Hi, we need a flush latch for boat hatches and locker lids that catches by itself when you push the lid down. The boatbuilders we supply are tired of lids left unlatched at sea. From on deck you open it with two fingers, and the same pull should raise the lid. Anyone below has to be able to open it by hand, without a tool. No lock. Plan on 20,000 a year at no more than €15 a set to make, with everything in the bag except the screws into the frame (builders use M4 or #8).

It goes into one round 45 mm hole, in lids 9 to 22 mm thick. The frame's upright face is 40 mm from the hole's centre. The level where the latch catches can be anywhere from 19 to 25 mm below the lid's outer face, so it must be settable on the boat. One kit has to cover all of that, because dealers won't stock variants. Keep it inside 65 mm square on deck, 7 mm proud, 55 mm deep below the lid's outer face, and 250 g. It must hold 250 N trying to lift the shut lid, and survive a 150 N yank on the part the fingers pull. Opening should take at most 20 N at the fingers, and latching at most 20 N on top of what the lid's own seal needs. It lives in salt spray and sun next to bright polished deck fittings, and rain and spray shouldn't get through it into the locker.

We do turning, milling, presswork, welding, polishing, tumbling and assembly ourselves. Close by we can buy plastic and rubber mouldings, sand, die and investment castings, forgings, extrusions, springs, headed parts, plating and stock fasteners.

---

**What the lid and frame fix**

The cup is 44.2 mm across, to enter the 45 mm hole. A seal 3.5 mm wide round the hole makes 52 mm, and a rim to cover its seat brings the face to 57 mm square. I measure from the hole's centre, with depths from the lid's outer face. The catch must reach outside the hole towards a frame 40 mm away, yet draw back far enough to pass through the hole. Two loads matter: 250 N on the catch, pulling it into the boat, and 150 N on the handle, pulling outwards.

**A catch that the pull cannot open**

A hook swinging on a pin is the simplest self-closing catch. Its pin must lie inside the cup, at most about 20 mm from the centre, and the frame would hold it at about 30 mm. The 250 N then has a 10 mm lever and turns the hook open with 2,500 N mm. Fingers pulling 20 N on a 30 mm handle have only 600 N mm, so no spring they can beat will hold the lid.

I choose a bolt that slides square to the pull. The load goes through a slide into two rails in the body, then through the flange into the lid. With the load at 31 mm and the rails ending at 20 mm, the slide presses on them with about 346 N in front and 96 N at the rear. The slide reaches forward on both sides of the handle's tab to grip the rails right up to their front end.

A flat top on the nose would slope about 10° at the longest setting, under load, and the pull would push it back with 250 × tan 10° = 44 N. The lip's edge then bears at 26 mm, where friction of 0.1 at the nose and 0.05 on the rails takes up about 43 N, and the 3.5 N spring would have to cover the rest. That is too thin a margin, as grease on the nose could let the lid fly open. So the nose's top rises 5° towards its tip, which halves the push to 250 × tan 5° = 22 N. If grease halves the friction at the nose, about 30 N still hold it. A slam need press the lid no further for it, as the tip has to pass the lip anyway.

**Six millimetres of setting**

Upright slots in the frame's strike would be cheap, but the pull would run along them, with only screw friction to resist it. So the bolt itself tilts. It turns on a pin at its rear, and an M3 screw 19 mm ahead of the pin holds its height. Eight turns move the screw 4 mm and the nose about 8 mm.

With the load at the tip the screw carries 250 × 38/19 = 500 N. Its thinnest section, the 2.3 mm clip groove, sees 120 MPa. A ball head below the bolt's web and an E-clip above it drive the bolt both ways. Their seats share one centre, so the play stays the same at every tilt.

**Lifting and slamming**

The handle turns on a 3 mm pin near the frame side. A tab below the pin pushes the slide back 9.6 mm in 40° of lift. The nose overlaps the strike by 6 to 8 mm, so it comes clear. The ears of the handle then land on the bowl's front wall, and further pull raises the lid. At 150 N that landing takes 150 × 30 / 6.5 ≈ 690 N, metal on metal.

The bolt spring, of 0.65 mm wire, gives 3.5 N at rest and 8 N drawn back. Opening takes (8 × 13 + 54) / 30 ≈ 5 N at the fingers, where 54 N mm comes from the handle's own spring.

In a slam the strike wedges the bolt back and the slide leaves the tab, so the handle needs that second spring to stay down. The ramp is bowed, and steepest at the tip (63°), where the bolt spring is strongest. The worst case is the longest setting, where the tilt leaves 56°. With a friction of 0.2 (11°) the push is 7 / tan 45° = 7 N, plus rail friction.

A spur under the bolt lets a thumb push it back from below.

**Metal outside, plastic inside**

Chromed zinc die castings would be cheaper, but fingers and grit wear through the plating, and salt then pits the zinc. Body and handle are investment cast in 316 and polished. A pressed bowl with a separate guide screwed on would mean two pieces and joints in the load path. The €15 aim favours one casting with bowl, rails, pin walls and screw lugs, which needs machining only at its gate, pin hole and screw holes. Walls of 1.8 mm keep its weight down.

The slide is moulded in acetal, which runs well on greased cast rails. The bolt is moulded in 30% glass-filled nylon. In steel both would weigh over five times as much, and they would need machining that the cost aim does not allow. Moulding asks for draft, even walls and side cores, so the bolt is two 2.4 mm cheeks joined by a web and a spine.

**One clamp for lids of 9 to 22 mm**

A flat backing plate fails at the limits. On a 9 mm lid the screw lugs must end above it, at 9 mm depth. A 22 mm lid then needs an 18 mm screw for 3.5 mm of thread, and on the 9 mm lid that screw would come out through the face.

So the plate is dished by 3.8 mm and can be turned over: dish away from the lid up to 15 mm, dish into the hole above that. One 12.7 mm screw length then always has at least 3.5 mm in the lugs. The plate is blanked and dished from 1.5 mm 316, and its holes are pierced afterwards.

A die-cut ring of 1 mm solid EPDM seals the flange. It is wider towards the frame, where the screws pull.

**The strike**

The strike is a 1.5 mm 316 angle from a progressive die, 44 mm long. With 250 N at the lip's edge the bend sees 250 × 13.25 / 16.5 = 200 MPa. At 30 mm long it would see 294 MPa, above the yield of annealed sheet. The slots, 4.5 mm wide for M4 or #8 screws, lie across the load.

**Bought parts and assembly**

Bought in stock sizes: both 3 mm pins, E-clip, M3 lock nut and two #6-32 clamp screws with locking patches. The springs are coiled to order in 301 wire, and the adjusting screw is cold headed.

1. Push the lock nut into the slide. Pass the screw through the bolt and clip it.
2. Start the screw in the nut and drive in the bolt pin.
3. Put the bolt spring on its peg, grease the rails, run the slide in from the front and hold it back in a jig.
4. Lay the handle spring in the handle, lower both into the notch and press in the handle pin.
5. Hold the bolt in, pass gasket and plate over it and start the clamp screws. Pack with the strike.

**Check against the brief**

- 45 mm hole, frame at 40 mm: met, if the bolt is set to its shallowest level and held back while the latch goes in. At the deepest setting its tip still stands about 1 mm outside the hole.
- Lids of 9 to 22 mm with one kit: clamping met, but partly missed for the catching level. That must lie 3 mm deeper than the lid is thick, so lids over 16 mm lose the shallowest levels and a 22 mm lid works only at 25 mm. Question to the buyer: do any such lids need the lost levels?
- Level of 19 to 25 mm: met on lids up to 16 mm thick, at 19 to about 27 mm. The nose has about 1 mm of play, which the lid's seal must take up.
- Size: met, at 57 mm square, 5.9 mm proud and 50 mm deep at the longest setting.
- 250 g: estimated at 205 g, to be weighed.
- 250 N: not yet shown. The bolt stays out by the sums, with 30 N of friction against a push of 22 N, and the adjusting screw's 120 MPa is well below the 205 MPa minimum yield of annealed 316. The strike's 200 MPa is only just below it, so a higher yield must be specified for its sheet. The stresses in bolt, slide and rails are still to be worked out; then to be tested with a greased nose.
- 150 N: not yet shown. What the 690 N landing does to the ears, the handle pin and the bowl's front wall, and the pull to the clamp screws and plate, must be calculated before release; also to be tested.
- 20 N to open: met by the sums for an unloaded bolt, at 5 N square to the handle and an estimated 9 N straight up with friction. That is a light feel, the price of a bolt spring soft enough for easy slamming. A lid seal pressing on the bolt adds friction; to be tested.
- 20 N to latch: met by the sums, at about 8 N with greased rails and 17 N when they run dry. A bolt spring of 0.75 mm wire, with 15 N drawn back, would need an estimated 32 N on dry rails; the 8 N of this one makes that 32 × 8 / 15 = 17 N. That is close to the limit for an estimate, so the push is to be tested on dry rails, and so is whether this spring still throws the bolt out.
- Opening from below: the spur needs no tool. Estimated at 18 N with dry rails, to be tested.
- Rain and spray: missed. The hole is sealed, but the handle's notch is not, so rain on that gap runs inwards, and so does a brim-full bowl. A rubber seal on the handle's tongue must close against the notch and the bowl's front wall when the handle is shut. The 0.5 mm gap beside the tongue must grow to hold it, and its section, drag, cost and tightness are still to be worked out. The model that follows lacks this seal, which holds up its release.
- Salt and sun: to be tested. The pins and clamp screws are 304, the springs and E-clip 301, and all of these may stain before the 316 does.
- Clamping: 0.3 N m only; much more bends the plate. The screws' locking patches use up part of that torque, so the squeeze on the gasket is to be tested.
- €15: not costed, which must be done at 20,000 a year before release. The single body casting, the mouldings and the one screw length serve it.

design.py (build123d, millimetres) builds the pieces and their assembly, and ends with product, the parts list, where each made piece names the folder of its shop programs. Its other words: bodies: what moves as one, the first standing still; joins: how the copies of a body hold; joints: a tree, each at 0 in the pose drawn; holds_by: the pair that keeps a setting, or hand, or load; flexible: thin and springy; stops: copies that meet at the end of a range; followers: pushed along until they touch; springs: their two ends; order: each copy with the way it comes from, and how far; show: about six seconds of the product at work; stands: false if it is held, hung or bolted down; mounted: what a wall, door or bench holds; beside: lies by the product; pushed: stays until it is moved on; part_of: the larger machine; carries: the load of its use; yearly: how many are made in a year; spec: the ratings, loads, sizes and flows of such a product; aside: pushed off its place meanwhile.

FILE: design.py
from math import asin, atan2, cos, degrees, hypot, radians, sin, tan

from build123d import *

# The latch is drawn face up, bolt toward +y, from the hole's centre on the underside of the flange.

# Face: a fixed strip and the handle, parted by a slanted chevron gap
FACE, FACE_T = 57, 5
CLIP, CLIP_R = 6, 6
BEVEL, BEVEL_R, EDGE_R = 3, 2.5, 0.3
GAP, GAP_APEX, CHEVRON, GAP_SLANT, ROOT_R = 1.2, 11.3, 10, 30, 1
HANDLE_SLANT = 35  # the handle's edge clears the strip as it swings
NOTCH_W, NOTCH_END, NOTCH_R = 14.6, 21.8, 16

# Body
WALL, CAST_R = 1.8, 0.5
FLANGE_D, FLANGE_T = 53, 1.5
FLANGE_AF = 52  # flats at the rear and sides, where the handle's skirt closes over the flange
CUP_D = 44.2  # enters a panel hole of 45 mm or 1-3/4 in
BOWL_DEPTH, BOWL_R = 10, 8
BOWL_FRONT = 4.5
STOP_Y, STOP_CHAMFER = 11.5, 1.5  # the face that stops the handle
CHANNEL_W, HOUSING_DEPTH = 14.2, 24
HOUSING_W = CHANNEL_W + 2 * WALL
ROOF_Z, REAR_Y = -BOWL_DEPTH - WALL, -19.4  # guide channel
RAIL_W, RAIL_H, RAIL_Z, RAIL_END = 1.8, 2, -17, 20  # greased
PEG_D, PEG_TIP, PEG_L = 4.2, 3.2, 6  # seat of the bolt spring
RELIEF_D, RELIEF_H = 45.2, 3.5  # room under the strip for the tongue's swing
PAD_W, PAD_H, PIN_HOLE = 20, 7, 2.98  # thicker walls, reamed for the handle pin, ISO 2338 m6
CLAMP_X, CLAMP_Y, BOSS_D, BOSS_T = 13, 9, 7, 5  # lugs, tapped through; the screws' ends stand free above them
BOSS_Z, GUSSET = -PAD_H - BOSS_T, 2
CLAMP_D, CLAMP_PITCH, CLAMP_L, CLAMP_HEAD = 3.5, 0.794, 12.7, (6.8, 2.5)  # #6-32 UNC x 1/2 in
CLAMPS = [(-CLAMP_X, CLAMP_Y), (CLAMP_X, CLAMP_Y)]

# Handle
TONGUE_W, NOSE_Y, NOSE_R = 13.6, 21.2, 14
ROLL_Y, ROLL_R, ROLL_SLOPE = 18.3, 2, 58
OPENING_D, OPENING_APEX, OPENING_LOW, OPENING_SLOPE, OPENING_R = 36.5, 3.5, -14, 11.5, 4
SCALLOP_R, SCALLOP_H = 28, 1.5
SKIRT = 1.7  # rim round the recess that covers the flange
BAR_D, BAR_Z = 38.6, 0.5  # the chevron bar and the tongue reach down into the bowl
PIVOT_Y, PIVOT_Z, LIFT = 15.5, -2.2, 40
PIN_D, EYE_D = 3, 3.2  # both pins, and the holes that turn on them
EAR_T, EAR_Y, EAR_Z, EAR_END = 3.6, 12.5, -4.2, 17.7  # cut back beside the pin, so that only their ends meet the stop
TAB_W, TAB_Y, TAB_Z, TAB_R = 7.6, 18.3, -17, 1.5  # drive tab
TAB_LEAD = 1  # chamfers that steer the slide's prongs past the tab as the bolt springs out

# Slide
PLAY, DRAFT, MOULD_R = 0.25, 1, 0.5
SLIDE_REAR, SLIDE_FRONT, WING_T = -9, 21, 3.2  # it reaches forward on both sides of the tab, so as not to cock
BOX_Y, BOX_Z = 7, -26  # box round the lock nut
SPRING_Z, BORE_D, BORE_END = -17.5, 7, 8
LUG_D, LUG_W, LUG_T, LUG_ROOT = 7, 6.6, 3, 14
HINGE_Y, HINGE_Z, LUG_HOLE = -6, -34, 2.95  # grips the bolt pin, ISO 8742, whose ridges are 3.1 across
ADJUST_Y, ADJUST_HOLE, TIP_HOLE, LEDGE = 13, 3.3, 4.3, 2
NUT_AF, NUT_AC, NUT_H, NUT_Z, NUT_GRIP = 5.5, 6.4, 4, -23.5, 0.08  # ISO 10511 M3, wedged in its slot
TRAVEL = SLIDE_REAR - REAR_Y

# Bolt, drawn level from its pin
BOLT_W, NOSE_TOP, NOSE_RISE, TIP, TIP_R = 12, 11.5, 5, 39.5, 0.7  # the nose's top rises towards its tip, so that a pull on the hatch can't wedge the bolt back
CRANK_FOOT, CRANK_TOP, ARM_R, BEND_R = 28, 31.5, 5, 1.2
RAMP, RAMP_R, RAMP_BOW = 63, 20, 100  # steepest at the tip, where the spring is strongest
HEEL, SPUR, THROAT, CHIN = (-ARM_R, -2), (9.5, -17), (11, -3.5), (30, -8.5)  # underside and thumb spur
CHEEK_T, RIB_T, RIB_Y = 2.4, 2.2, 23
WELL = [(25.3, 3.4), (25.6, 13), (-6, 13), (-6, -17), (7.3, -17), (9.5, 3.4)]  # fork, and coring over the web
HOLLOW = [(12.3, 1), (28.3, 1), (33, 8.2), (35, 8.4), (35.5, -17), (12, -17)]  # coring under the nose
SEAT_R, CROWN_R, SEAT_SLOT = 3.1, 4.9, (4.4, 3.3)  # ball seat, and a crown about its centre for the clip
TILT, TILT_RANGE, ADJUST_TURNS = 5, 12.5, 8  # set to the least grip; with the play taken up the screw gives 19 to 27
ARM = (ADJUST_Y - HINGE_Y) / cos(radians(TILT))

# Adjusting screw, drawn from the centre of its ball head
ADJUST_D, ADJUST_PITCH, ADJUST_L, THREAD_L = 3, 0.5, 18, 10.5  # M3
NECK_D, NECK_L = 2.7, 0.6  # where the rolled thread runs out
BALL_R, HEAD_H, SOCKET_AF, SOCKET_DEPTH = 3, 0.8, 2.5, 1.8  # for a 2.5 mm hexagon key
GROOVE_D, GROOVE_W, GROOVE_Z, CLIP_D, CLIP_T = 2.3, 0.65, 5, 6, 0.6  # E-clip DIN 6799

# Springs
SPRING_WIRE, SPRING_D, SPRING_COILS, SPRING_FREE = 0.65, 6.5, 17, 35  # bolt spring
SPRING_L = BORE_END - REAR_Y
COIL_WIRE, COIL_R, COIL_PITCH, COILS, LEG, PRELOAD = 0.8, 2.2, 0.9, 5, 7, 25  # handle spring

# Backing plate and gasket, set for a 9 mm panel; the plate takes panels of 8 to 15, and turned over of 15 to 22
# Plate and strike need a grip of 3 more than the panel. The clamp screws are tightened to 0.3 N m.
PLATE_D, PLATE_T, PANEL = 54, 1.5, 9
DISH_D, DISH_H, DISH_SLOPE, DISH_R = 40.7, 3.8, 80, 1.5
WINDOW_W, WINDOW_D, WINDOW_R, CLAMP_HOLE = HOUSING_W + 0.8, 45.2, 1.5, 3.9
GASKET_W, GASKET_T, GASKET_R, HOLE_D, SQUEEZE = 52, 1, 8, 45, 0.15
PANEL_Z = SQUEEZE - GASKET_T
PLATE_Z = PANEL_Z - PANEL

# Strike, supplied loose for the frame
STRIKE_L, STRIKE_T, STRIKE_LIP, STRIKE_FOOT, STRIKE_R, CORNER_R = 44, 1.5, 14, 16, 2.5, 2
SLOT_W, SLOT_L, SLOT_Y, SLOT_PITCH = 4.5, 6.5, 11, 24  # for M4 or #8 screws; the slots lie across the load
LIP_R = 0.4  # the punched edge's rolled side meets the ramp

ON = (Align.CENTER, Align.CENTER, Align.MIN)
UNDER = (Align.CENTER, Align.CENTER, Align.MAX)
AHEAD = (Align.CENTER, Align.MIN)
BEHIND = (Align.CENTER, Align.MAX)


def near(shapes, *points):
    """The vertex or edge next to each point."""
    return [shapes.sort_by_distance(point)[0] for point in points]


def both_sides(shapes, *points):
    """The same, with their mirror images."""
    return near(shapes, *points, *[(-x, y, z) for x, y, z in points if x])


def level(z):
    """Picks the edges that lie flat at one height."""
    return lambda edge: all(abs((edge @ t).Z - z) < 1e-4 for t in (0, 0.5, 1))


def face_blank():
    """The whole face, with clipped corners and a blended bevel."""
    with BuildPart() as face:
        with BuildSketch():
            Rectangle(FACE, FACE)
            chamfer(vertices(), CLIP)
            fillet(vertices(), CLIP_R)
        extrude(amount=FACE_T)
        chamfer(edges().filter_by(level(FACE_T)), BEVEL)
        fillet(edges().filter_by(level(FACE_T)) + edges().filter_by(level(FACE_T - BEVEL)), BEVEL_R)
    return face.part


def handle_side(apex, width, end, angle):
    """All on the handle's side of the gap, with a tongue of this width up to end."""
    fall = tan(radians(CHEVRON))
    right = [(FACE, -FACE), (FACE, apex - FACE * fall), (width / 2, apex - width / 2 * fall), (width / 2, end)]
    left = [(-x, y) for x, y in reversed(right)]
    with BuildPart() as side:
        with BuildSketch(Plane.XY.offset(FACE_T)):
            Polygon(*right, *left, align=None)
            fillet(near(vertices(), right[2], left[1]), ROOT_R)
        slant = Vector(0, -tan(radians(angle)), -1) * FACE_T
        extrude(amount=slant.length, dir=slant.normalized())
    return side.part


def bowl(wall, top):
    """The finger bowl, grown by wall; it reaches forward between the guide walls."""
    with BuildPart() as cup:
        with Locations((0, 0, top)):
            Cylinder(CUP_D / 2 - WALL + wall, top + BOWL_DEPTH + wall, align=UNDER)
        fillet(edges().group_by(Axis.Z)[0], BOWL_R + wall)
        with BuildSketch():
            with Locations((0, BOWL_FRONT + wall)):
                Rectangle(FACE, FACE, align=BEHIND)
            with Locations((0, STOP_Y - WALL + wall)):
                Rectangle(CHANNEL_W + 2 * wall, STOP_Y, align=BEHIND)
        extrude(amount=HOUSING_DEPTH, both=True, mode=Mode.INTERSECT)
        if not wall:
            fillet([e for e in edges() if e.center().Y > BOWL_FRONT - 1 and e.center().Z < 0], 2 * CAST_R)
    return cup.part


def make_body(drilled=True):
    inner, outer, pad = CHANNEL_W / 2, HOUSING_W / 2, PAD_W / 2
    front, boss_y = BOWL_FRONT + WALL, CLAMP_Y + BOSS_D / 2
    with BuildPart() as body:
        add(face_blank())
        add(handle_side(GAP_APEX, NOTCH_W, PIVOT_Y, GAP_SLANT), mode=Mode.SUBTRACT)
        with BuildSketch():  # flange
            Circle(FLANGE_D / 2)
            Rectangle(FLANGE_AF, FLANGE_AF, mode=Mode.INTERSECT)
            Circle(CUP_D / 2 - WALL, mode=Mode.SUBTRACT)
        extrude(amount=FLANGE_T)
        with BuildSketch():  # guide housing
            Circle(CUP_D / 2)
            Rectangle(HOUSING_W, FACE, mode=Mode.INTERSECT)
        extrude(amount=-HOUSING_DEPTH)
        fillet(edges().filter_by(level(-HOUSING_DEPTH)).filter_by(GeomType.CIRCLE), WALL / 2)
        add(bowl(WALL, 0))
        with BuildSketch():  # pin pads
            with Locations((0, BOWL_FRONT)):
                Rectangle(PAD_W, FACE, align=AHEAD)
            Circle(CUP_D / 2, mode=Mode.INTERSECT)
        extrude(amount=-PAD_H)
        with BuildSketch(Plane.XY.offset(BOSS_Z)):  # screw lugs
            with Locations((0, CLAMP_Y)):
                SlotCenterToCenter(2 * CLAMP_X, BOSS_D)
                Rectangle(2 * CLAMP_X + BOSS_D, CLAMP_Y - BOWL_FRONT, align=BEHIND)
        extrude(amount=BOSS_T)
        with BuildSketch(Plane.YZ):  # gusset between bowl and strip
            Polygon((front, 0), (front, -GUSSET), (front + GUSSET, 0), align=None)
        extrude(amount=CLAMP_X + BOSS_D, both=True)
        fillet(both_sides(edges(), (outer, CLAMP_Y, BOSS_Z), (outer, boss_y, BOSS_Z + 2), (outer, PIVOT_Y, -PAD_H)), CAST_R)
        fillet(both_sides(edges(), (CLAMP_X, front, -PAD_H), (pad, CLAMP_Y, -PAD_H), (pad, front, -PAD_H / 2),
                          (pad, front + GUSSET / 2, -GUSSET / 2), (pad, PIVOT_Y, 0)), CAST_R)
        fillet(near(edges(), (0, -CUP_D / 2, 0)), CAST_R)
        add(bowl(0, FLANGE_T), mode=Mode.SUBTRACT)
        with BuildSketch(Plane.XY.offset(FACE_T)):  # notch for the tongue
            with Locations((0, NOTCH_END - NOTCH_R)):
                Circle(NOTCH_R)
            with Locations((0, STOP_Y)):
                Rectangle(NOTCH_W, FACE, align=AHEAD, mode=Mode.INTERSECT)
            fillet(vertices().group_by(Axis.Y)[-1], CAST_R)
        extrude(amount=-FACE_T, mode=Mode.SUBTRACT)
        with BuildSketch(Plane.XY.offset(RELIEF_H)):  # room for ears and tab
            Circle(RELIEF_D / 2)
            with Locations((0, STOP_Y)):
                Rectangle(CHANNEL_W, FACE, align=AHEAD, mode=Mode.INTERSECT)
        extrude(amount=-RELIEF_H - HOUSING_DEPTH, mode=Mode.SUBTRACT)
        with BuildSketch(Plane.YZ):  # channel
            Polygon((REAR_Y, -HOUSING_DEPTH), (STOP_Y, -HOUSING_DEPTH), (STOP_Y, ROOF_Z + STOP_CHAMFER),
                    (STOP_Y - STOP_CHAMFER, ROOF_Z), (REAR_Y, ROOF_Z), align=None)
        extrude(amount=CHANNEL_W / 2, both=True, mode=Mode.SUBTRACT)
        with BuildSketch(Plane.XZ.offset(-REAR_Y)):  # rails
            with Locations((0, RAIL_Z)), GridLocations(CHANNEL_W - RAIL_W, 0, 2, 1):
                Rectangle(RAIL_W, RAIL_H)
        extrude(amount=REAR_Y - RAIL_END)
        roots = [(inner, 0, z) for z in (ROOF_Z, RAIL_Z + RAIL_H / 2, RAIL_Z - RAIL_H / 2)]
        rear = [e for e in edges() if abs(e.center().Y - REAR_Y) < 0.01 and e.center().Z > 1 - HOUSING_DEPTH]
        fillet(both_sides(edges(), *roots) + rear, CAST_R)
        fillet(near(edges(), (0, NOTCH_END, FACE_T)), EDGE_R)
        with Locations(Location((0, REAR_Y, SPRING_Z), (-90, 0, 0))):  # spring peg
            Cone(PEG_D / 2, PEG_TIP / 2, PEG_L, align=ON)
        if drilled:
            with Locations(Location((0, PIVOT_Y, PIVOT_Z), (0, 90, 0))):
                Cylinder(PIN_HOLE / 2, PAD_W, mode=Mode.SUBTRACT)
            with Locations(*[(x, y, BOSS_Z) for x, y in CLAMPS]):
                Cylinder(CLAMP_D / 2, BOSS_T, align=ON, mode=Mode.SUBTRACT)
    return body.part


def make_handle(drilled=True):
    lift = radians(LIFT)
    reach = PIVOT_Y - STOP_Y
    nose = Axis((0, NOSE_Y - NOSE_R, 0), (0, 0, 1))

    def heel(y):
        """A point on the ears' slanted edge, which lands flat on the body at full lift."""
        return y, PIVOT_Z - (reach + (y - PIVOT_Y) * cos(lift)) / sin(lift)

    with BuildPart() as handle:
        add(face_blank())
        with BuildSketch():  # recess
            add(handle.faces().sort_by(Axis.Z)[0])
            offset(amount=-SKIRT)
        extrude(amount=FLANGE_T, dir=(0, 0, 1), mode=Mode.SUBTRACT)
        with BuildSketch(Plane.XY.offset(BAR_Z)):  # deeper bar and tongue; the spring's coil nests between tongue and tab
            Circle(BAR_D / 2)
            Rectangle(FACE, EAR_Y, align=AHEAD, mode=Mode.INTERSECT)
            Rectangle(TONGUE_W, NOSE_Y, align=AHEAD)
        extrude(amount=FLANGE_T - BAR_Z)
        add(handle_side(GAP_APEX - GAP, TONGUE_W, NOSE_Y + FACE_T, HANDLE_SLANT), mode=Mode.INTERSECT)
        with BuildSketch(Plane.YZ.offset(TONGUE_W / 2)):  # ears
            Polygon((EAR_Y, FLANGE_T), (EAR_Y, EAR_Z), heel(PIVOT_Y), heel(EAR_END), (NOSE_Y + 1, heel(EAR_END)[1]),
                    (NOSE_Y + 1, FLANGE_T), align=None)
        mirror(extrude(amount=-EAR_T), Plane.YZ)
        with BuildSketch(Plane.YZ):  # drive tab
            Polygon((TAB_Y, FLANGE_T), (TAB_Y, TAB_Z), (NOSE_Y + 1, TAB_Z), (NOSE_Y + 1, FLANGE_T), align=None)
            fillet(near(vertices(), (TAB_Y, TAB_Z)), TAB_R)
        extrude(amount=TAB_W / 2, both=True)
        with BuildSketch(Plane.XY.offset(ROOF_Z)), Locations((0, TAB_Y)), GridLocations(TAB_W, 0, 2, 1):  # its lead-in
            RegularPolygon(TAB_LEAD, 4)
        extrude(amount=TAB_Z - ROOF_Z, mode=Mode.SUBTRACT)
        with BuildSketch(Plane(nose.position, x_dir=(2, 1, 0), z_dir=(1, -2, 0))):  # the tongue rolls down into the notch
            top = (NOSE_R - NOSE_Y + ROLL_Y, FACE_T)
            knee = (NOSE_R, FACE_T - (NOSE_Y - ROLL_Y) * tan(radians(ROLL_SLOPE)))
            Polygon((top[0] - ROLL_R, FACE_T), top, knee, (NOSE_R, TAB_Z), (FACE, TAB_Z), (FACE, FACE_T + 1),
                    (top[0] - ROLL_R, FACE_T + 1), align=None)
            fillet(near(vertices(), top, knee), ROLL_R)
        revolve(axis=nose, revolution_arc=120, mode=Mode.SUBTRACT)
        with BuildSketch():  # finger opening
            side = OPENING_APEX - FACE / 2 * tan(radians(OPENING_SLOPE))
            Polygon((-FACE / 2, OPENING_LOW), (FACE / 2, OPENING_LOW), (FACE / 2, side), (0, OPENING_APEX), (-FACE / 2, side), align=None)
            Circle(OPENING_D / 2, mode=Mode.INTERSECT)
            fillet(vertices().group_by(Axis.Y)[0] + vertices().group_by(Axis.Y)[-1], OPENING_R)
            fillet(near(vertices(), (-OPENING_D / 2, 0), (OPENING_D / 2, 0)), ROOT_R)
        extrude(amount=FACE_T, mode=Mode.SUBTRACT)
        fillet(faces().filter_by(Plane.XY).sort_by(Axis.Z)[-1].inner_wires()[0].edges(), EDGE_R)
        fillet(both_sides(edges(), (TONGUE_W / 2, STOP_Y, FACE_T)), EDGE_R)
        inner = TONGUE_W / 2 - EAR_T
        fillet(both_sides(edges(), (0, TAB_Y, BAR_Z), (inner, PIVOT_Y, BAR_Z), (inner, TAB_Y, PIVOT_Z)), CAST_R)
        with Locations((0, OPENING_LOW, FLANGE_T + SCALLOP_H - SCALLOP_R)):  # finger scallop under the opening's rear edge
            dome = Sphere(SCALLOP_R, mode=Mode.PRIVATE, rotation=(0, 90, 0))
        add(split(dome, Plane.XY.offset(FLANGE_T), mode=Mode.PRIVATE), mode=Mode.SUBTRACT)
        if drilled:
            with Locations(Location((0, PIVOT_Y, PIVOT_Z), (0, 90, 0))):
                Cylinder(EYE_D / 2, TONGUE_W, mode=Mode.SUBTRACT)
    return handle.part


def make_slide():
    top = ROOF_Z - PLAY
    belly = 2 * SPRING_Z - top
    neck, groove = CHANNEL_W / 2 - RAIL_W - PLAY, RAIL_H + PLAY
    with BuildPart() as slide:
        with BuildSketch(Plane.YZ):  # spring tube and nut box
            Polygon((SLIDE_REAR, top), (SLIDE_REAR, belly), (BOX_Y, belly), (BOX_Y, BOX_Z), (TAB_Y, BOX_Z), (TAB_Y, RAIL_Z - WING_T),
                    (SLIDE_FRONT, RAIL_Z - WING_T), (SLIDE_FRONT, RAIL_Z + WING_T), (TAB_Y, RAIL_Z + WING_T), (TAB_Y, top), align=None)
            fillet(vertices(), MOULD_R)
        extrude(amount=neck, both=True, taper=DRAFT)
        with BuildSketch(Plane.YZ):  # wings above and below the rails
            with Locations(((SLIDE_REAR + SLIDE_FRONT) / 2, RAIL_Z)), GridLocations(0, groove + WING_T, 1, 2):
                RectangleRounded(SLIDE_FRONT - SLIDE_REAR - 2 * MOULD_R, WING_T, MOULD_R)
        extrude(amount=CHANNEL_W / 2 - PLAY, both=True)
        sides = faces().filter_by(Plane.YZ).group_by(Axis.X)
        chamfer((sides[0] + sides[-1]).edges(), PLAY)
        with BuildSketch(Plane.YZ):  # lug for the bolt
            rear = SLIDE_REAR + MOULD_R
            Polygon((rear, belly + 1), (rear, HINGE_Z), (HINGE_Y + LUG_T, HINGE_Z), (rear + LUG_ROOT, belly + 1), align=None)
        extrude(amount=LUG_T / 2, both=True)
        with BuildSketch(Plane.YZ), Locations((HINGE_Y, HINGE_Z)):
            Circle(LUG_D / 2)
        extrude(amount=LUG_W / 2, both=True, taper=DRAFT)
        fillet(both_sides(edges(), (LUG_T / 2, HINGE_Y, belly)), 2 * MOULD_R)
        with Locations(Location((0, HINGE_Y, HINGE_Z), (0, 90, 0))):
            Cylinder(LUG_HOLE / 2, LUG_W, mode=Mode.SUBTRACT)
        for core in slide_cores():
            add(core, mode=Mode.SUBTRACT)
    return slide.part


def slide_cores(beyond=1):
    """The spring's bore, the adjusting screw's hole, and the lock nut's slot with the room for the tab."""
    slope = tan(radians(DRAFT / 2))
    with BuildPart() as bore, Locations(Location((0, BORE_END, SPRING_Z), (90, 0, 0))):
        deep = BORE_END - SLIDE_REAR
        Cone(BORE_D / 2 - deep * slope, BORE_D / 2 + beyond * slope, deep + beyond, align=ON)
    with BuildPart() as hole:
        step = NUT_Z + NUT_H + LEDGE  # the ledge over the nut takes the slam
        with Locations((0, ADJUST_Y, BOX_Z)):
            Cylinder(ADJUST_HOLE / 2, step - BOX_Z, align=ON)
        with Locations((0, ADJUST_Y, step)):
            high = ROOF_Z - step + beyond
            Cone(TIP_HOLE / 2, TIP_HOLE / 2 + high * slope, high, align=ON)
    with BuildPart() as slot:
        with BuildSketch(Plane.XZ.offset(NUT_AC / 2 - ADJUST_Y)), Locations((0, NUT_Z + NUT_H / 2)):
            Rectangle(NUT_AF, NUT_H - NUT_GRIP)
        extrude(amount=ADJUST_Y - NUT_AC / 2 - SLIDE_FRONT, taper=-DRAFT / 2)
        with Locations((0, TAB_Y, BOX_Z)):
            Box(TAB_W + 2 * PLAY, SLIDE_FRONT - TAB_Y + beyond, ROOF_Z - BOX_Z, align=(Align.CENTER, Align.MIN, Align.MIN))
    return bore.part, hole.part, slot.part


def bolt_hollow(outline, way):
    """A room between the bolt's cheeks, open upward (1) or downward (-1)."""
    slope = way * tan(radians(DRAFT))
    with BuildPart() as hollow:
        with BuildSketch(Plane.YZ):
            Polygon(*outline, align=None)
            fillet(vertices(), MOULD_R)
            if way > 0:
                with Locations((ARM, 0)):
                    Circle(CROWN_R, mode=Mode.SUBTRACT)
        extrude(amount=BOLT_W, both=True)
        with BuildSketch(Plane.XZ):  # draft on the cheeks
            Polygon(*[(x * (BOLT_W / 2 - CHEEK_T + z * slope), z) for x, z in ((-1, -TIP), (1, -TIP), (1, TIP), (-1, TIP))], align=None)
        extrude(amount=TIP, both=True, mode=Mode.INTERSECT)
        if way < 0:
            with BuildSketch(Plane.XY.offset(NOSE_TOP)), Locations((0, RIB_Y)):  # rib that meets the strike
                Rectangle(RIB_T, TIP, align=AHEAD)
            extrude(amount=SPUR[1] - NOSE_TOP, taper=DRAFT, mode=Mode.SUBTRACT)
            with Locations((0, ARM, 0)):
                Sphere(SEAT_R)
    return hollow.part

def make_bolt():
    bow = Vector(0, TIP, NOSE_TOP) + Vector(0, -sin(radians(RAMP)), cos(radians(RAMP))) * RAMP_BOW
    rise = tan(radians(NOSE_RISE))
    shoulder, crank = (-ARM_R, ARM_R), [(CRANK_TOP, NOSE_TOP - (TIP - CRANK_TOP) * rise), (CRANK_FOOT, ARM_R)]
    with BuildPart() as bolt:
        with BuildSketch(Plane.YZ):
            Polygon(shoulder, HEEL, SPUR, THROAT, CHIN, (TIP + 1, CHIN[1]), (TIP + 1, NOSE_TOP + rise), *crank, align=None)
            fillet(near(vertices(), shoulder, HEEL), ARM_R - MOULD_R)
            fillet(near(vertices(), SPUR, THROAT, *crank), BEND_R)
        extrude(amount=BOLT_W / 2, both=True)
        with BuildSketch(Plane.XY.offset(bow.Z)), Locations((0, bow.Y + RAMP_BOW - RAMP_R)):  # bowed and crowned ramp, and curved tip
            Circle(RAMP_R)
        revolve(axis=Axis(bow, (-1, 0, 0)), revolution_arc=90, mode=Mode.INTERSECT)
        fillet(near(edges(), (0, TIP, NOSE_TOP)), TIP_R)
        fillet(faces().filter_by(Plane.YZ).edges(), MOULD_R)
        add([bolt_hollow(WELL, 1), bolt_hollow(HOLLOW, -1)], mode=Mode.SUBTRACT)
        with BuildSketch(), Locations((0, ARM)):  # slot for the adjusting screw
            SlotOverall(*SEAT_SLOT, rotation=90)
        extrude(amount=ARM_R, mode=Mode.SUBTRACT)
        Cylinder(EYE_D / 2, BOLT_W, rotation=(0, 90, 0), mode=Mode.SUBTRACT)
    return bolt.part


def make_bolt_spring():
    with BuildPart() as spring:
        Cylinder(SPRING_D / 2, SPRING_L, align=ON)
        Cylinder(SPRING_D / 2 - SPRING_WIRE, SPRING_L, align=ON, mode=Mode.SUBTRACT)
    return spring.part


def splay(distance):
    """The angle at which a leg of the handle spring meets a face this far from the pin."""
    outside = COIL_R + COIL_WIRE / 2
    return degrees(asin(distance / hypot(LEG, outside)) - atan2(outside, LEG))


WRAP = COILS * 360 + 180 - splay(TAB_Y - PIVOT_Y) - splay(PIVOT_Y - STOP_Y)


def coil():
    """The handle spring's coil, and its legs as they leave it for the tab and for the body."""
    height = COIL_PITCH * WRAP / 360
    helix = Helix(COIL_PITCH, height, COIL_R, center=(0, 0, -height / 2), mode=Mode.PRIVATE)
    return helix, Vector(0, -LEG, 0), Vector(0, LEG, 0).rotate(Axis.Z, WRAP)


def make_handle_spring():
    helix, tab_leg, body_leg = coil()
    with BuildPart() as spring:
        with BuildSketch(helix ^ 0):
            Circle(COIL_WIRE / 2)
        sweep(path=helix, is_frenet=True)
        for end, leg in zip(faces().filter_by(GeomType.PLANE).sort_by(Axis.Z), (tab_leg, body_leg)):
            extrude(end, amount=LEG, dir=leg.normalized())
    return spring.part


def make_pin(length):  # the bolt pin has three ridges along its middle third that bite into the lug; drawn plain
    with BuildPart() as pin:
        Cylinder(PIN_D / 2, length, align=ON)
        chamfer(edges().filter_by(GeomType.CIRCLE), 0.3)
    return pin.part


def make_clamp_screw():  # pan head with a cross recess
    head_d, head_h = CLAMP_HEAD
    with BuildPart() as screw:
        Cylinder(head_d / 2, head_h, align=ON)
        fillet(edges().group_by(Axis.Z)[-1], head_h / 2)
        Cylinder(CLAMP_D / 2, CLAMP_L, align=UNDER)
        chamfer(edges().group_by(Axis.Z)[0], CLAMP_D / 8)
        with BuildSketch(Plane.XY.offset(head_h)), PolarLocations(0, 2, angular_range=180):
            Rectangle(CLAMP_D, CLAMP_D / 4)
        extrude(amount=-head_h * 0.6, mode=Mode.SUBTRACT)
    return screw.part


def make_adjusting_screw():
    with BuildPart() as screw:
        Sphere(BALL_R, arc_size1=0, align=ON)
        Cylinder(BALL_R, HEAD_H, align=UNDER)
        Cylinder(ADJUST_D / 2, ADJUST_L, align=ON)
        fillet(edges().group_by(Axis.Z)[0], HEAD_H / 2)
        chamfer(edges().group_by(Axis.Z)[-1], ADJUST_D / 8)
        with BuildSketch(Plane.XZ):
            with Locations((GROOVE_D / 2, GROOVE_Z)):
                Rectangle(ADJUST_D, GROOVE_W, align=Align.MIN)
            with Locations((NECK_D / 2, ADJUST_L - THREAD_L - NECK_L)):
                Rectangle(ADJUST_D, NECK_L, align=Align.MIN)
        revolve(axis=Axis.Z, mode=Mode.SUBTRACT)
        with BuildSketch(Plane.XY.offset(-HEAD_H)):
            RegularPolygon(SOCKET_AF / 2, 6, major_radius=False)
        extrude(amount=SOCKET_DEPTH, mode=Mode.SUBTRACT)
    return screw.part


def make_clip():
    with BuildPart() as clip:
        with BuildSketch():
            Circle(CLIP_D / 2)
            Circle(GROOVE_D / 2, mode=Mode.SUBTRACT)
            Rectangle(0.85 * GROOVE_D, CLIP_D, align=AHEAD, mode=Mode.SUBTRACT)
        extrude(amount=CLIP_T)
    return clip.part


def make_lock_nut():
    with BuildPart() as nut:
        with BuildSketch():
            RegularPolygon(NUT_AF / 2, 6, major_radius=False)
        extrude(amount=NUT_H * 0.6)
        Cylinder(NUT_AF / 2 - 0.15, NUT_H, align=ON)
        chamfer(edges().group_by(Axis.Z)[-1], 0.4)
        Cylinder(ADJUST_D / 2, NUT_H, align=ON, mode=Mode.SUBTRACT)
    return nut.part


def dished_disc(radius):
    """The backing plate's section, turned out to this radius."""
    run = DISH_H / tan(radians(DISH_SLOPE))
    upper = [(0, -DISH_H), (DISH_D / 2 - run / 2, -DISH_H), (DISH_D / 2 + run / 2, 0), (radius, 0)]
    shift = PLATE_T * tan(radians(DISH_SLOPE / 2))
    lower = [(r + shift * (0 < r < radius), z - PLATE_T) for r, z in upper]
    with BuildPart() as disc:
        with BuildSketch(Plane.XZ):
            Polygon(*lower, *reversed(upper), align=None)
            fillet(near(vertices(), upper[1], lower[2]), DISH_R)
            fillet(near(vertices(), upper[2], lower[1]), DISH_R + PLATE_T)
        revolve(axis=Axis.Z)
    return disc.part


def make_backing_plate():
    with BuildPart() as plate:
        add(dished_disc(PLATE_D / 2))
        with BuildSketch():  # window for the housing, and screw holes
            Circle(WINDOW_D / 2)
            Rectangle(WINDOW_W, FACE, mode=Mode.INTERSECT)
            fillet(vertices(), WINDOW_R)
            with Locations(*CLAMPS):
                Circle(CLAMP_HOLE / 2)
        extrude(amount=-DISH_H - PLATE_T, mode=Mode.SUBTRACT)
    return plate.part


def make_gasket():  # drawn at its free thickness, so that it reaches into the flange
    with BuildPart() as gasket:
        with BuildSketch():  # wider under the strip, so that the clamp screws squeeze it evenly
            Rectangle(GASKET_W, GASKET_W / 2, align=AHEAD)
            fillet(vertices().group_by(Axis.Y)[-1], GASKET_R)
            Circle(GASKET_W / 2)
            Circle(HOLE_D / 2, mode=Mode.SUBTRACT)
        extrude(amount=GASKET_T)
    return gasket.part


def make_strike():
    with BuildPart() as strike:
        with BuildSketch(Plane.YZ):
            Polygon((0, 0), (STRIKE_FOOT, 0), (STRIKE_FOOT, STRIKE_T), (STRIKE_T, STRIKE_T),
                    (STRIKE_T, STRIKE_LIP), (0, STRIKE_LIP), align=None)
            fillet(near(vertices(), (STRIKE_T, STRIKE_T)), STRIKE_R)
            fillet(near(vertices(), (0, 0)), STRIKE_R + STRIKE_T)
        extrude(amount=STRIKE_L / 2, both=True)
        fillet(edges().filter_by(Axis.Z).group_by(Axis.Y)[-1] + edges().filter_by(Axis.Y).group_by(Axis.Z)[-1], CORNER_R)
        fillet(near(edges(), (0, 0, STRIKE_LIP)), LIP_R)
        with BuildSketch(), Locations((0, SLOT_Y)), GridLocations(SLOT_PITCH, 0, 2, 1):
            SlotOverall(SLOT_L, SLOT_W)
        extrude(amount=STRIKE_T, mode=Mode.SUBTRACT)
    return strike.part


UPRIGHT = Location((0, 0, FACE / 2), (90, 0, 0))
FRONT, BACK, UP, DOWN, SIDE = (0, -1, 0), (0, 1, 0), (0, 0, 1), (0, 0, -1), (-1, 0, 0)
COIL = UPRIGHT * Pos(0, PIVOT_Y, PIVOT_Z) * Plane.YZ.location * Rot(0, 0, splay(TAB_Y - PIVOT_Y))
HEAD_Z = HINGE_Z + ARM * sin(radians(TILT))


def place(x, y, z, turn=(0, 0, 0)):
    return UPRIGHT * Location((x, y, z), turn)


def at(x, y, z):
    return place(x, y, z).position


def leg_tip(end):
    helix, *legs = coil()
    return (COIL * Pos(helix @ end + legs[end])).position


if __name__ == "__main__":
    clamp_screw = make_clamp_screw()
    assembly = Compound(children=[
        UPRIGHT * make_body(),  # Body-1
        UPRIGHT * make_handle(),  # Handle-1
        place(-PAD_W / 2, PIVOT_Y, PIVOT_Z, (0, 90, 0)) * make_pin(PAD_W),  # Handle pin-1
        COIL * make_handle_spring(),  # Handle spring-1
        UPRIGHT * make_slide(),  # Slide-1
        place(0, REAR_Y, SPRING_Z, (-90, 0, 0)) * make_bolt_spring(),  # Bolt spring-1
        place(0, HINGE_Y, HINGE_Z, (TILT, 0, 0)) * make_bolt(),  # Bolt-1
        place(-BOLT_W / 2, HINGE_Y, HINGE_Z, (0, 90, 0)) * make_pin(BOLT_W),  # Bolt pin-1
        place(0, ADJUST_Y, HEAD_Z) * make_adjusting_screw(),  # Adjusting screw-1
        place(0, ADJUST_Y, HEAD_Z + GROOVE_Z) * make_clip(),  # Clip-1
        place(0, ADJUST_Y, NUT_Z, (0, 0, 30)) * make_lock_nut(),  # Lock nut-1
        place(0, 0, PANEL_Z) * make_gasket(),  # Gasket-1
        place(0, 0, PLATE_Z) * make_backing_plate(),  # Backing plate-1
        *[place(x, y, PLATE_Z - DISH_H - PLATE_T, (180, 0, 0)) * clamp_screw for x, y in CLAMPS],  # Clamp screw
        Pos(0, FACE, 0) * make_strike(),  # Strike-1
    ])

CATCH = ["Bolt spring-1", "Slide-1", "Bolt-1", "Bolt pin-1", "Adjusting screw-1", "Lock nut-1", "Clip-1"]
PUSHED_IN = {name: [0, 0, -TRAVEL] for name in CATCH}  # a thumb holds the bolt in; its spring shortens and does not shift
product = {
    "name": "Square slam latch",
    "yearly": 20000,
    "pieces": {
        "Body": {"folder": "body", "material": "stainless steel 316", "finish": "polished stainless steel", "inside": "matt stainless steel",
                 "threads": [{"male": False, "d": CLAMP_D, "pitch": CLAMP_PITCH, "from": [x, y, BOSS_Z], "to": [x, y, BOSS_Z + BOSS_T]} for x, y in CLAMPS]},
        "Handle": {"folder": "handle", "material": "stainless steel 316", "finish": "polished stainless steel"},
        "Slide": {"folder": "slide", "material": "acetal (POM)", "finish": "black plastic"},
        "Bolt": {"folder": "bolt", "material": "PA6-GF30", "finish": "black plastic"},
        "Backing plate": {"folder": "backing_plate", "material": "stainless steel 316", "finish": "stainless steel"},
        "Strike": {"folder": "strike", "material": "stainless steel 316", "finish": "stainless steel"},
        "Gasket": {"folder": "gasket", "material": "rubber EPDM", "finish": "black rubber"},
        "Bolt spring": {"folder": "bolt_spring", "material": "stainless spring steel 301", "finish": "stainless steel", "flexible": True},
        "Handle spring": {"folder": "handle_spring", "material": "stainless spring steel 301", "finish": "stainless steel", "flexible": True},
        "Handle pin": {"bought": f"ISO2338 {PIN_D}x{PAD_W}", "material": "stainless steel 304", "finish": "stainless steel"},
        "Bolt pin": {"bought": f"centre-grooved pin ISO 8742 {PIN_D}x{BOLT_W}", "material": "stainless steel 304", "finish": "stainless steel"},
        "Adjusting screw": {"folder": "adjusting_screw", "material": "stainless steel 316", "finish": "stainless steel",
                            "threads": [{"male": True, "d": ADJUST_D, "pitch": ADJUST_PITCH, "from": [0, 0, ADJUST_L], "to": [0, 0, ADJUST_L - THREAD_L]}]},
        "Clip": {"bought": f"DIN6799 {GROOVE_D}", "material": "stainless spring steel 301", "finish": "stainless steel"},
        "Lock nut": {"bought": f"ISO10511 M{ADJUST_D}", "material": "stainless steel 316", "finish": "stainless steel"},
        "Clamp screw": {"bought": "pan head machine screw #6-32 x 1/2 in with nylon locking patch", "material": "stainless steel 304", "finish": "stainless steel",
                        "threads": [{"male": True, "d": CLAMP_D, "pitch": CLAMP_PITCH, "from": [0, 0, 0], "to": [0, 0, -CLAMP_L]}]},
    },
    # The bolt spring lies between body and slide, and only its front end moves with the slide
    "bodies": {"body": ["Body-1"], "handle": ["Handle-1"], "slide": ["Slide-1", "Bolt pin-1", "Lock nut-1", "Bolt spring-1"],
               "bolt": ["Bolt-1"], "adjuster": ["Adjusting screw-1", "Clip-1"]},
    "joins": [["Handle pin-1", "Body-1", "press"], ["Bolt pin-1", "Slide-1", "press"]],
    "joints": [
        {"name": "lift", "type": "hinge", "on": "body", "moves": "handle", "at": at(0, PIVOT_Y, PIVOT_Z), "axis": SIDE, "range": [0, LIFT]},
        {"name": "retract", "type": "slide", "on": "body", "moves": "slide", "at": at(0, 0, RAIL_Z), "axis": DOWN, "range": [0, TRAVEL]},
        {"name": "grip", "type": "hinge", "on": "slide", "moves": "bolt", "at": at(0, HINGE_Y, HINGE_Z), "axis": SIDE, "range": [0, TILT_RANGE]},
        # The range covers the rated grips; the bolt meets the slide a turn before it, and the screw binds in the bolt's slot a turn after it
        {"name": "adjust", "type": "screw", "on": "slide", "moves": "adjuster", "at": at(0, ADJUST_Y, NUT_Z), "axis": BACK,
         "pitch": ADJUST_PITCH, "range": [0, ADJUST_TURNS * 360], "holds_by": ["Lock nut-1", "Adjusting screw-1"]},
    ],
    "stops": [{"joint": "lift", "at": 0, "between": ["Handle-1", "Body-1"]},
              {"joint": "lift", "at": LIFT, "between": ["Handle-1", "Body-1"]},
              {"joint": "retract", "at": TRAVEL, "between": ["Slide-1", "Body-1"]}],
    "followers": [{"joint": "retract", "between": ["Slide-1", "Handle-1"], "toward": -1},
                  {"joint": "grip", "between": ["Bolt-1", "Adjusting screw-1", "Clip-1"], "pushed": True}],
    "springs": [{"copy": "Bolt spring-1", "from": ["body", at(0, REAR_Y, SPRING_Z)], "to": ["slide", at(0, BORE_END, SPRING_Z)]},
                {"copy": "Handle spring-1", "from": ["body", leg_tip(1)], "to": ["handle", leg_tip(0)]}],
    "order": [
        {"put": ["Body-1"]},
        {"put": ["Bolt spring-1"], "from": UP, "travel": 45},
        {"group": "screw", "steps": [
            {"put": ["Bolt-1"]},
            {"put": ["Adjusting screw-1"], "from": BACK, "travel": 30},
            {"put": ["Clip-1"], "from": DOWN, "travel": 10}]},
        {"group": "catch", "steps": [
            {"put": ["Slide-1"]},
            {"put": ["Lock nut-1"], "from": UP, "travel": 12},
            {"put": ["@screw"], "from": BACK, "travel": 25},
            {"put": ["Bolt pin-1"], "from": SIDE, "travel": 15}]},
        # A jig holds the slide against its spring until the handle pin is in
        {"put": ["@catch"], "from": UP, "travel": 45},
        {"group": "handle", "steps": [
            {"put": ["Handle-1"]},
            {"put": ["Handle spring-1"], "from": BACK, "travel": 20}]},
        {"put": ["@handle"], "from": FRONT, "travel": 25},
        {"put": ["Handle pin-1"], "from": SIDE, "travel": 40},
        {"put": ["Gasket-1"], "from": BACK, "travel": 55, "aside": PUSHED_IN},
        {"put": ["Backing plate-1"], "from": BACK, "travel": 45, "aside": PUSHED_IN},
        {"put": ["Clamp screw-1", "Clamp screw-2"], "from": BACK, "travel": 20},
        {"put": ["Strike-1"], "from": BACK, "travel": 30},
    ],
    "show": [{"move": {"lift": LIFT}, "seconds": 1.2}, {"move": {"lift": 0}, "seconds": 0.5},
             {"move": {"retract": TRAVEL}, "seconds": 0.6}, {"move": {"retract": 0}, "seconds": 0.3},
             {"move": {"adjust": ADJUST_TURNS * 360}, "seconds": 1.2}, {"move": {"lift": LIFT}, "seconds": 0.8},
             {"move": {"lift": 0}, "seconds": 0.4}, {"move": {"adjust": 0}, "seconds": 1}],
    "carries": [{"on": ["Bolt-1"], "newtons": 250, "way": BACK}],
    "stands": False,
    "mounted": ["Gasket-1", "Backing plate-1"],  # the panel, not drawn, is clamped between the plate and the gasket
    "beside": ["Strike-1"],  # as supplied; in use it is screwed to the frame 40 from the hole's centre, its lip over the nose
    "part_of": "boat hatch",
    "spec": {"size": [FACE, None, None], "grams": 205,
             "work": [{"drive": "lift", "by": "finger", "out": "retract", "travel": 9}],
             "loads": [{"on": "Bolt-1", "newtons": 250, "way": BACK, "at": at(0, 31, -19.3)}, {"joint": "lift", "newtons": 150}]},
}
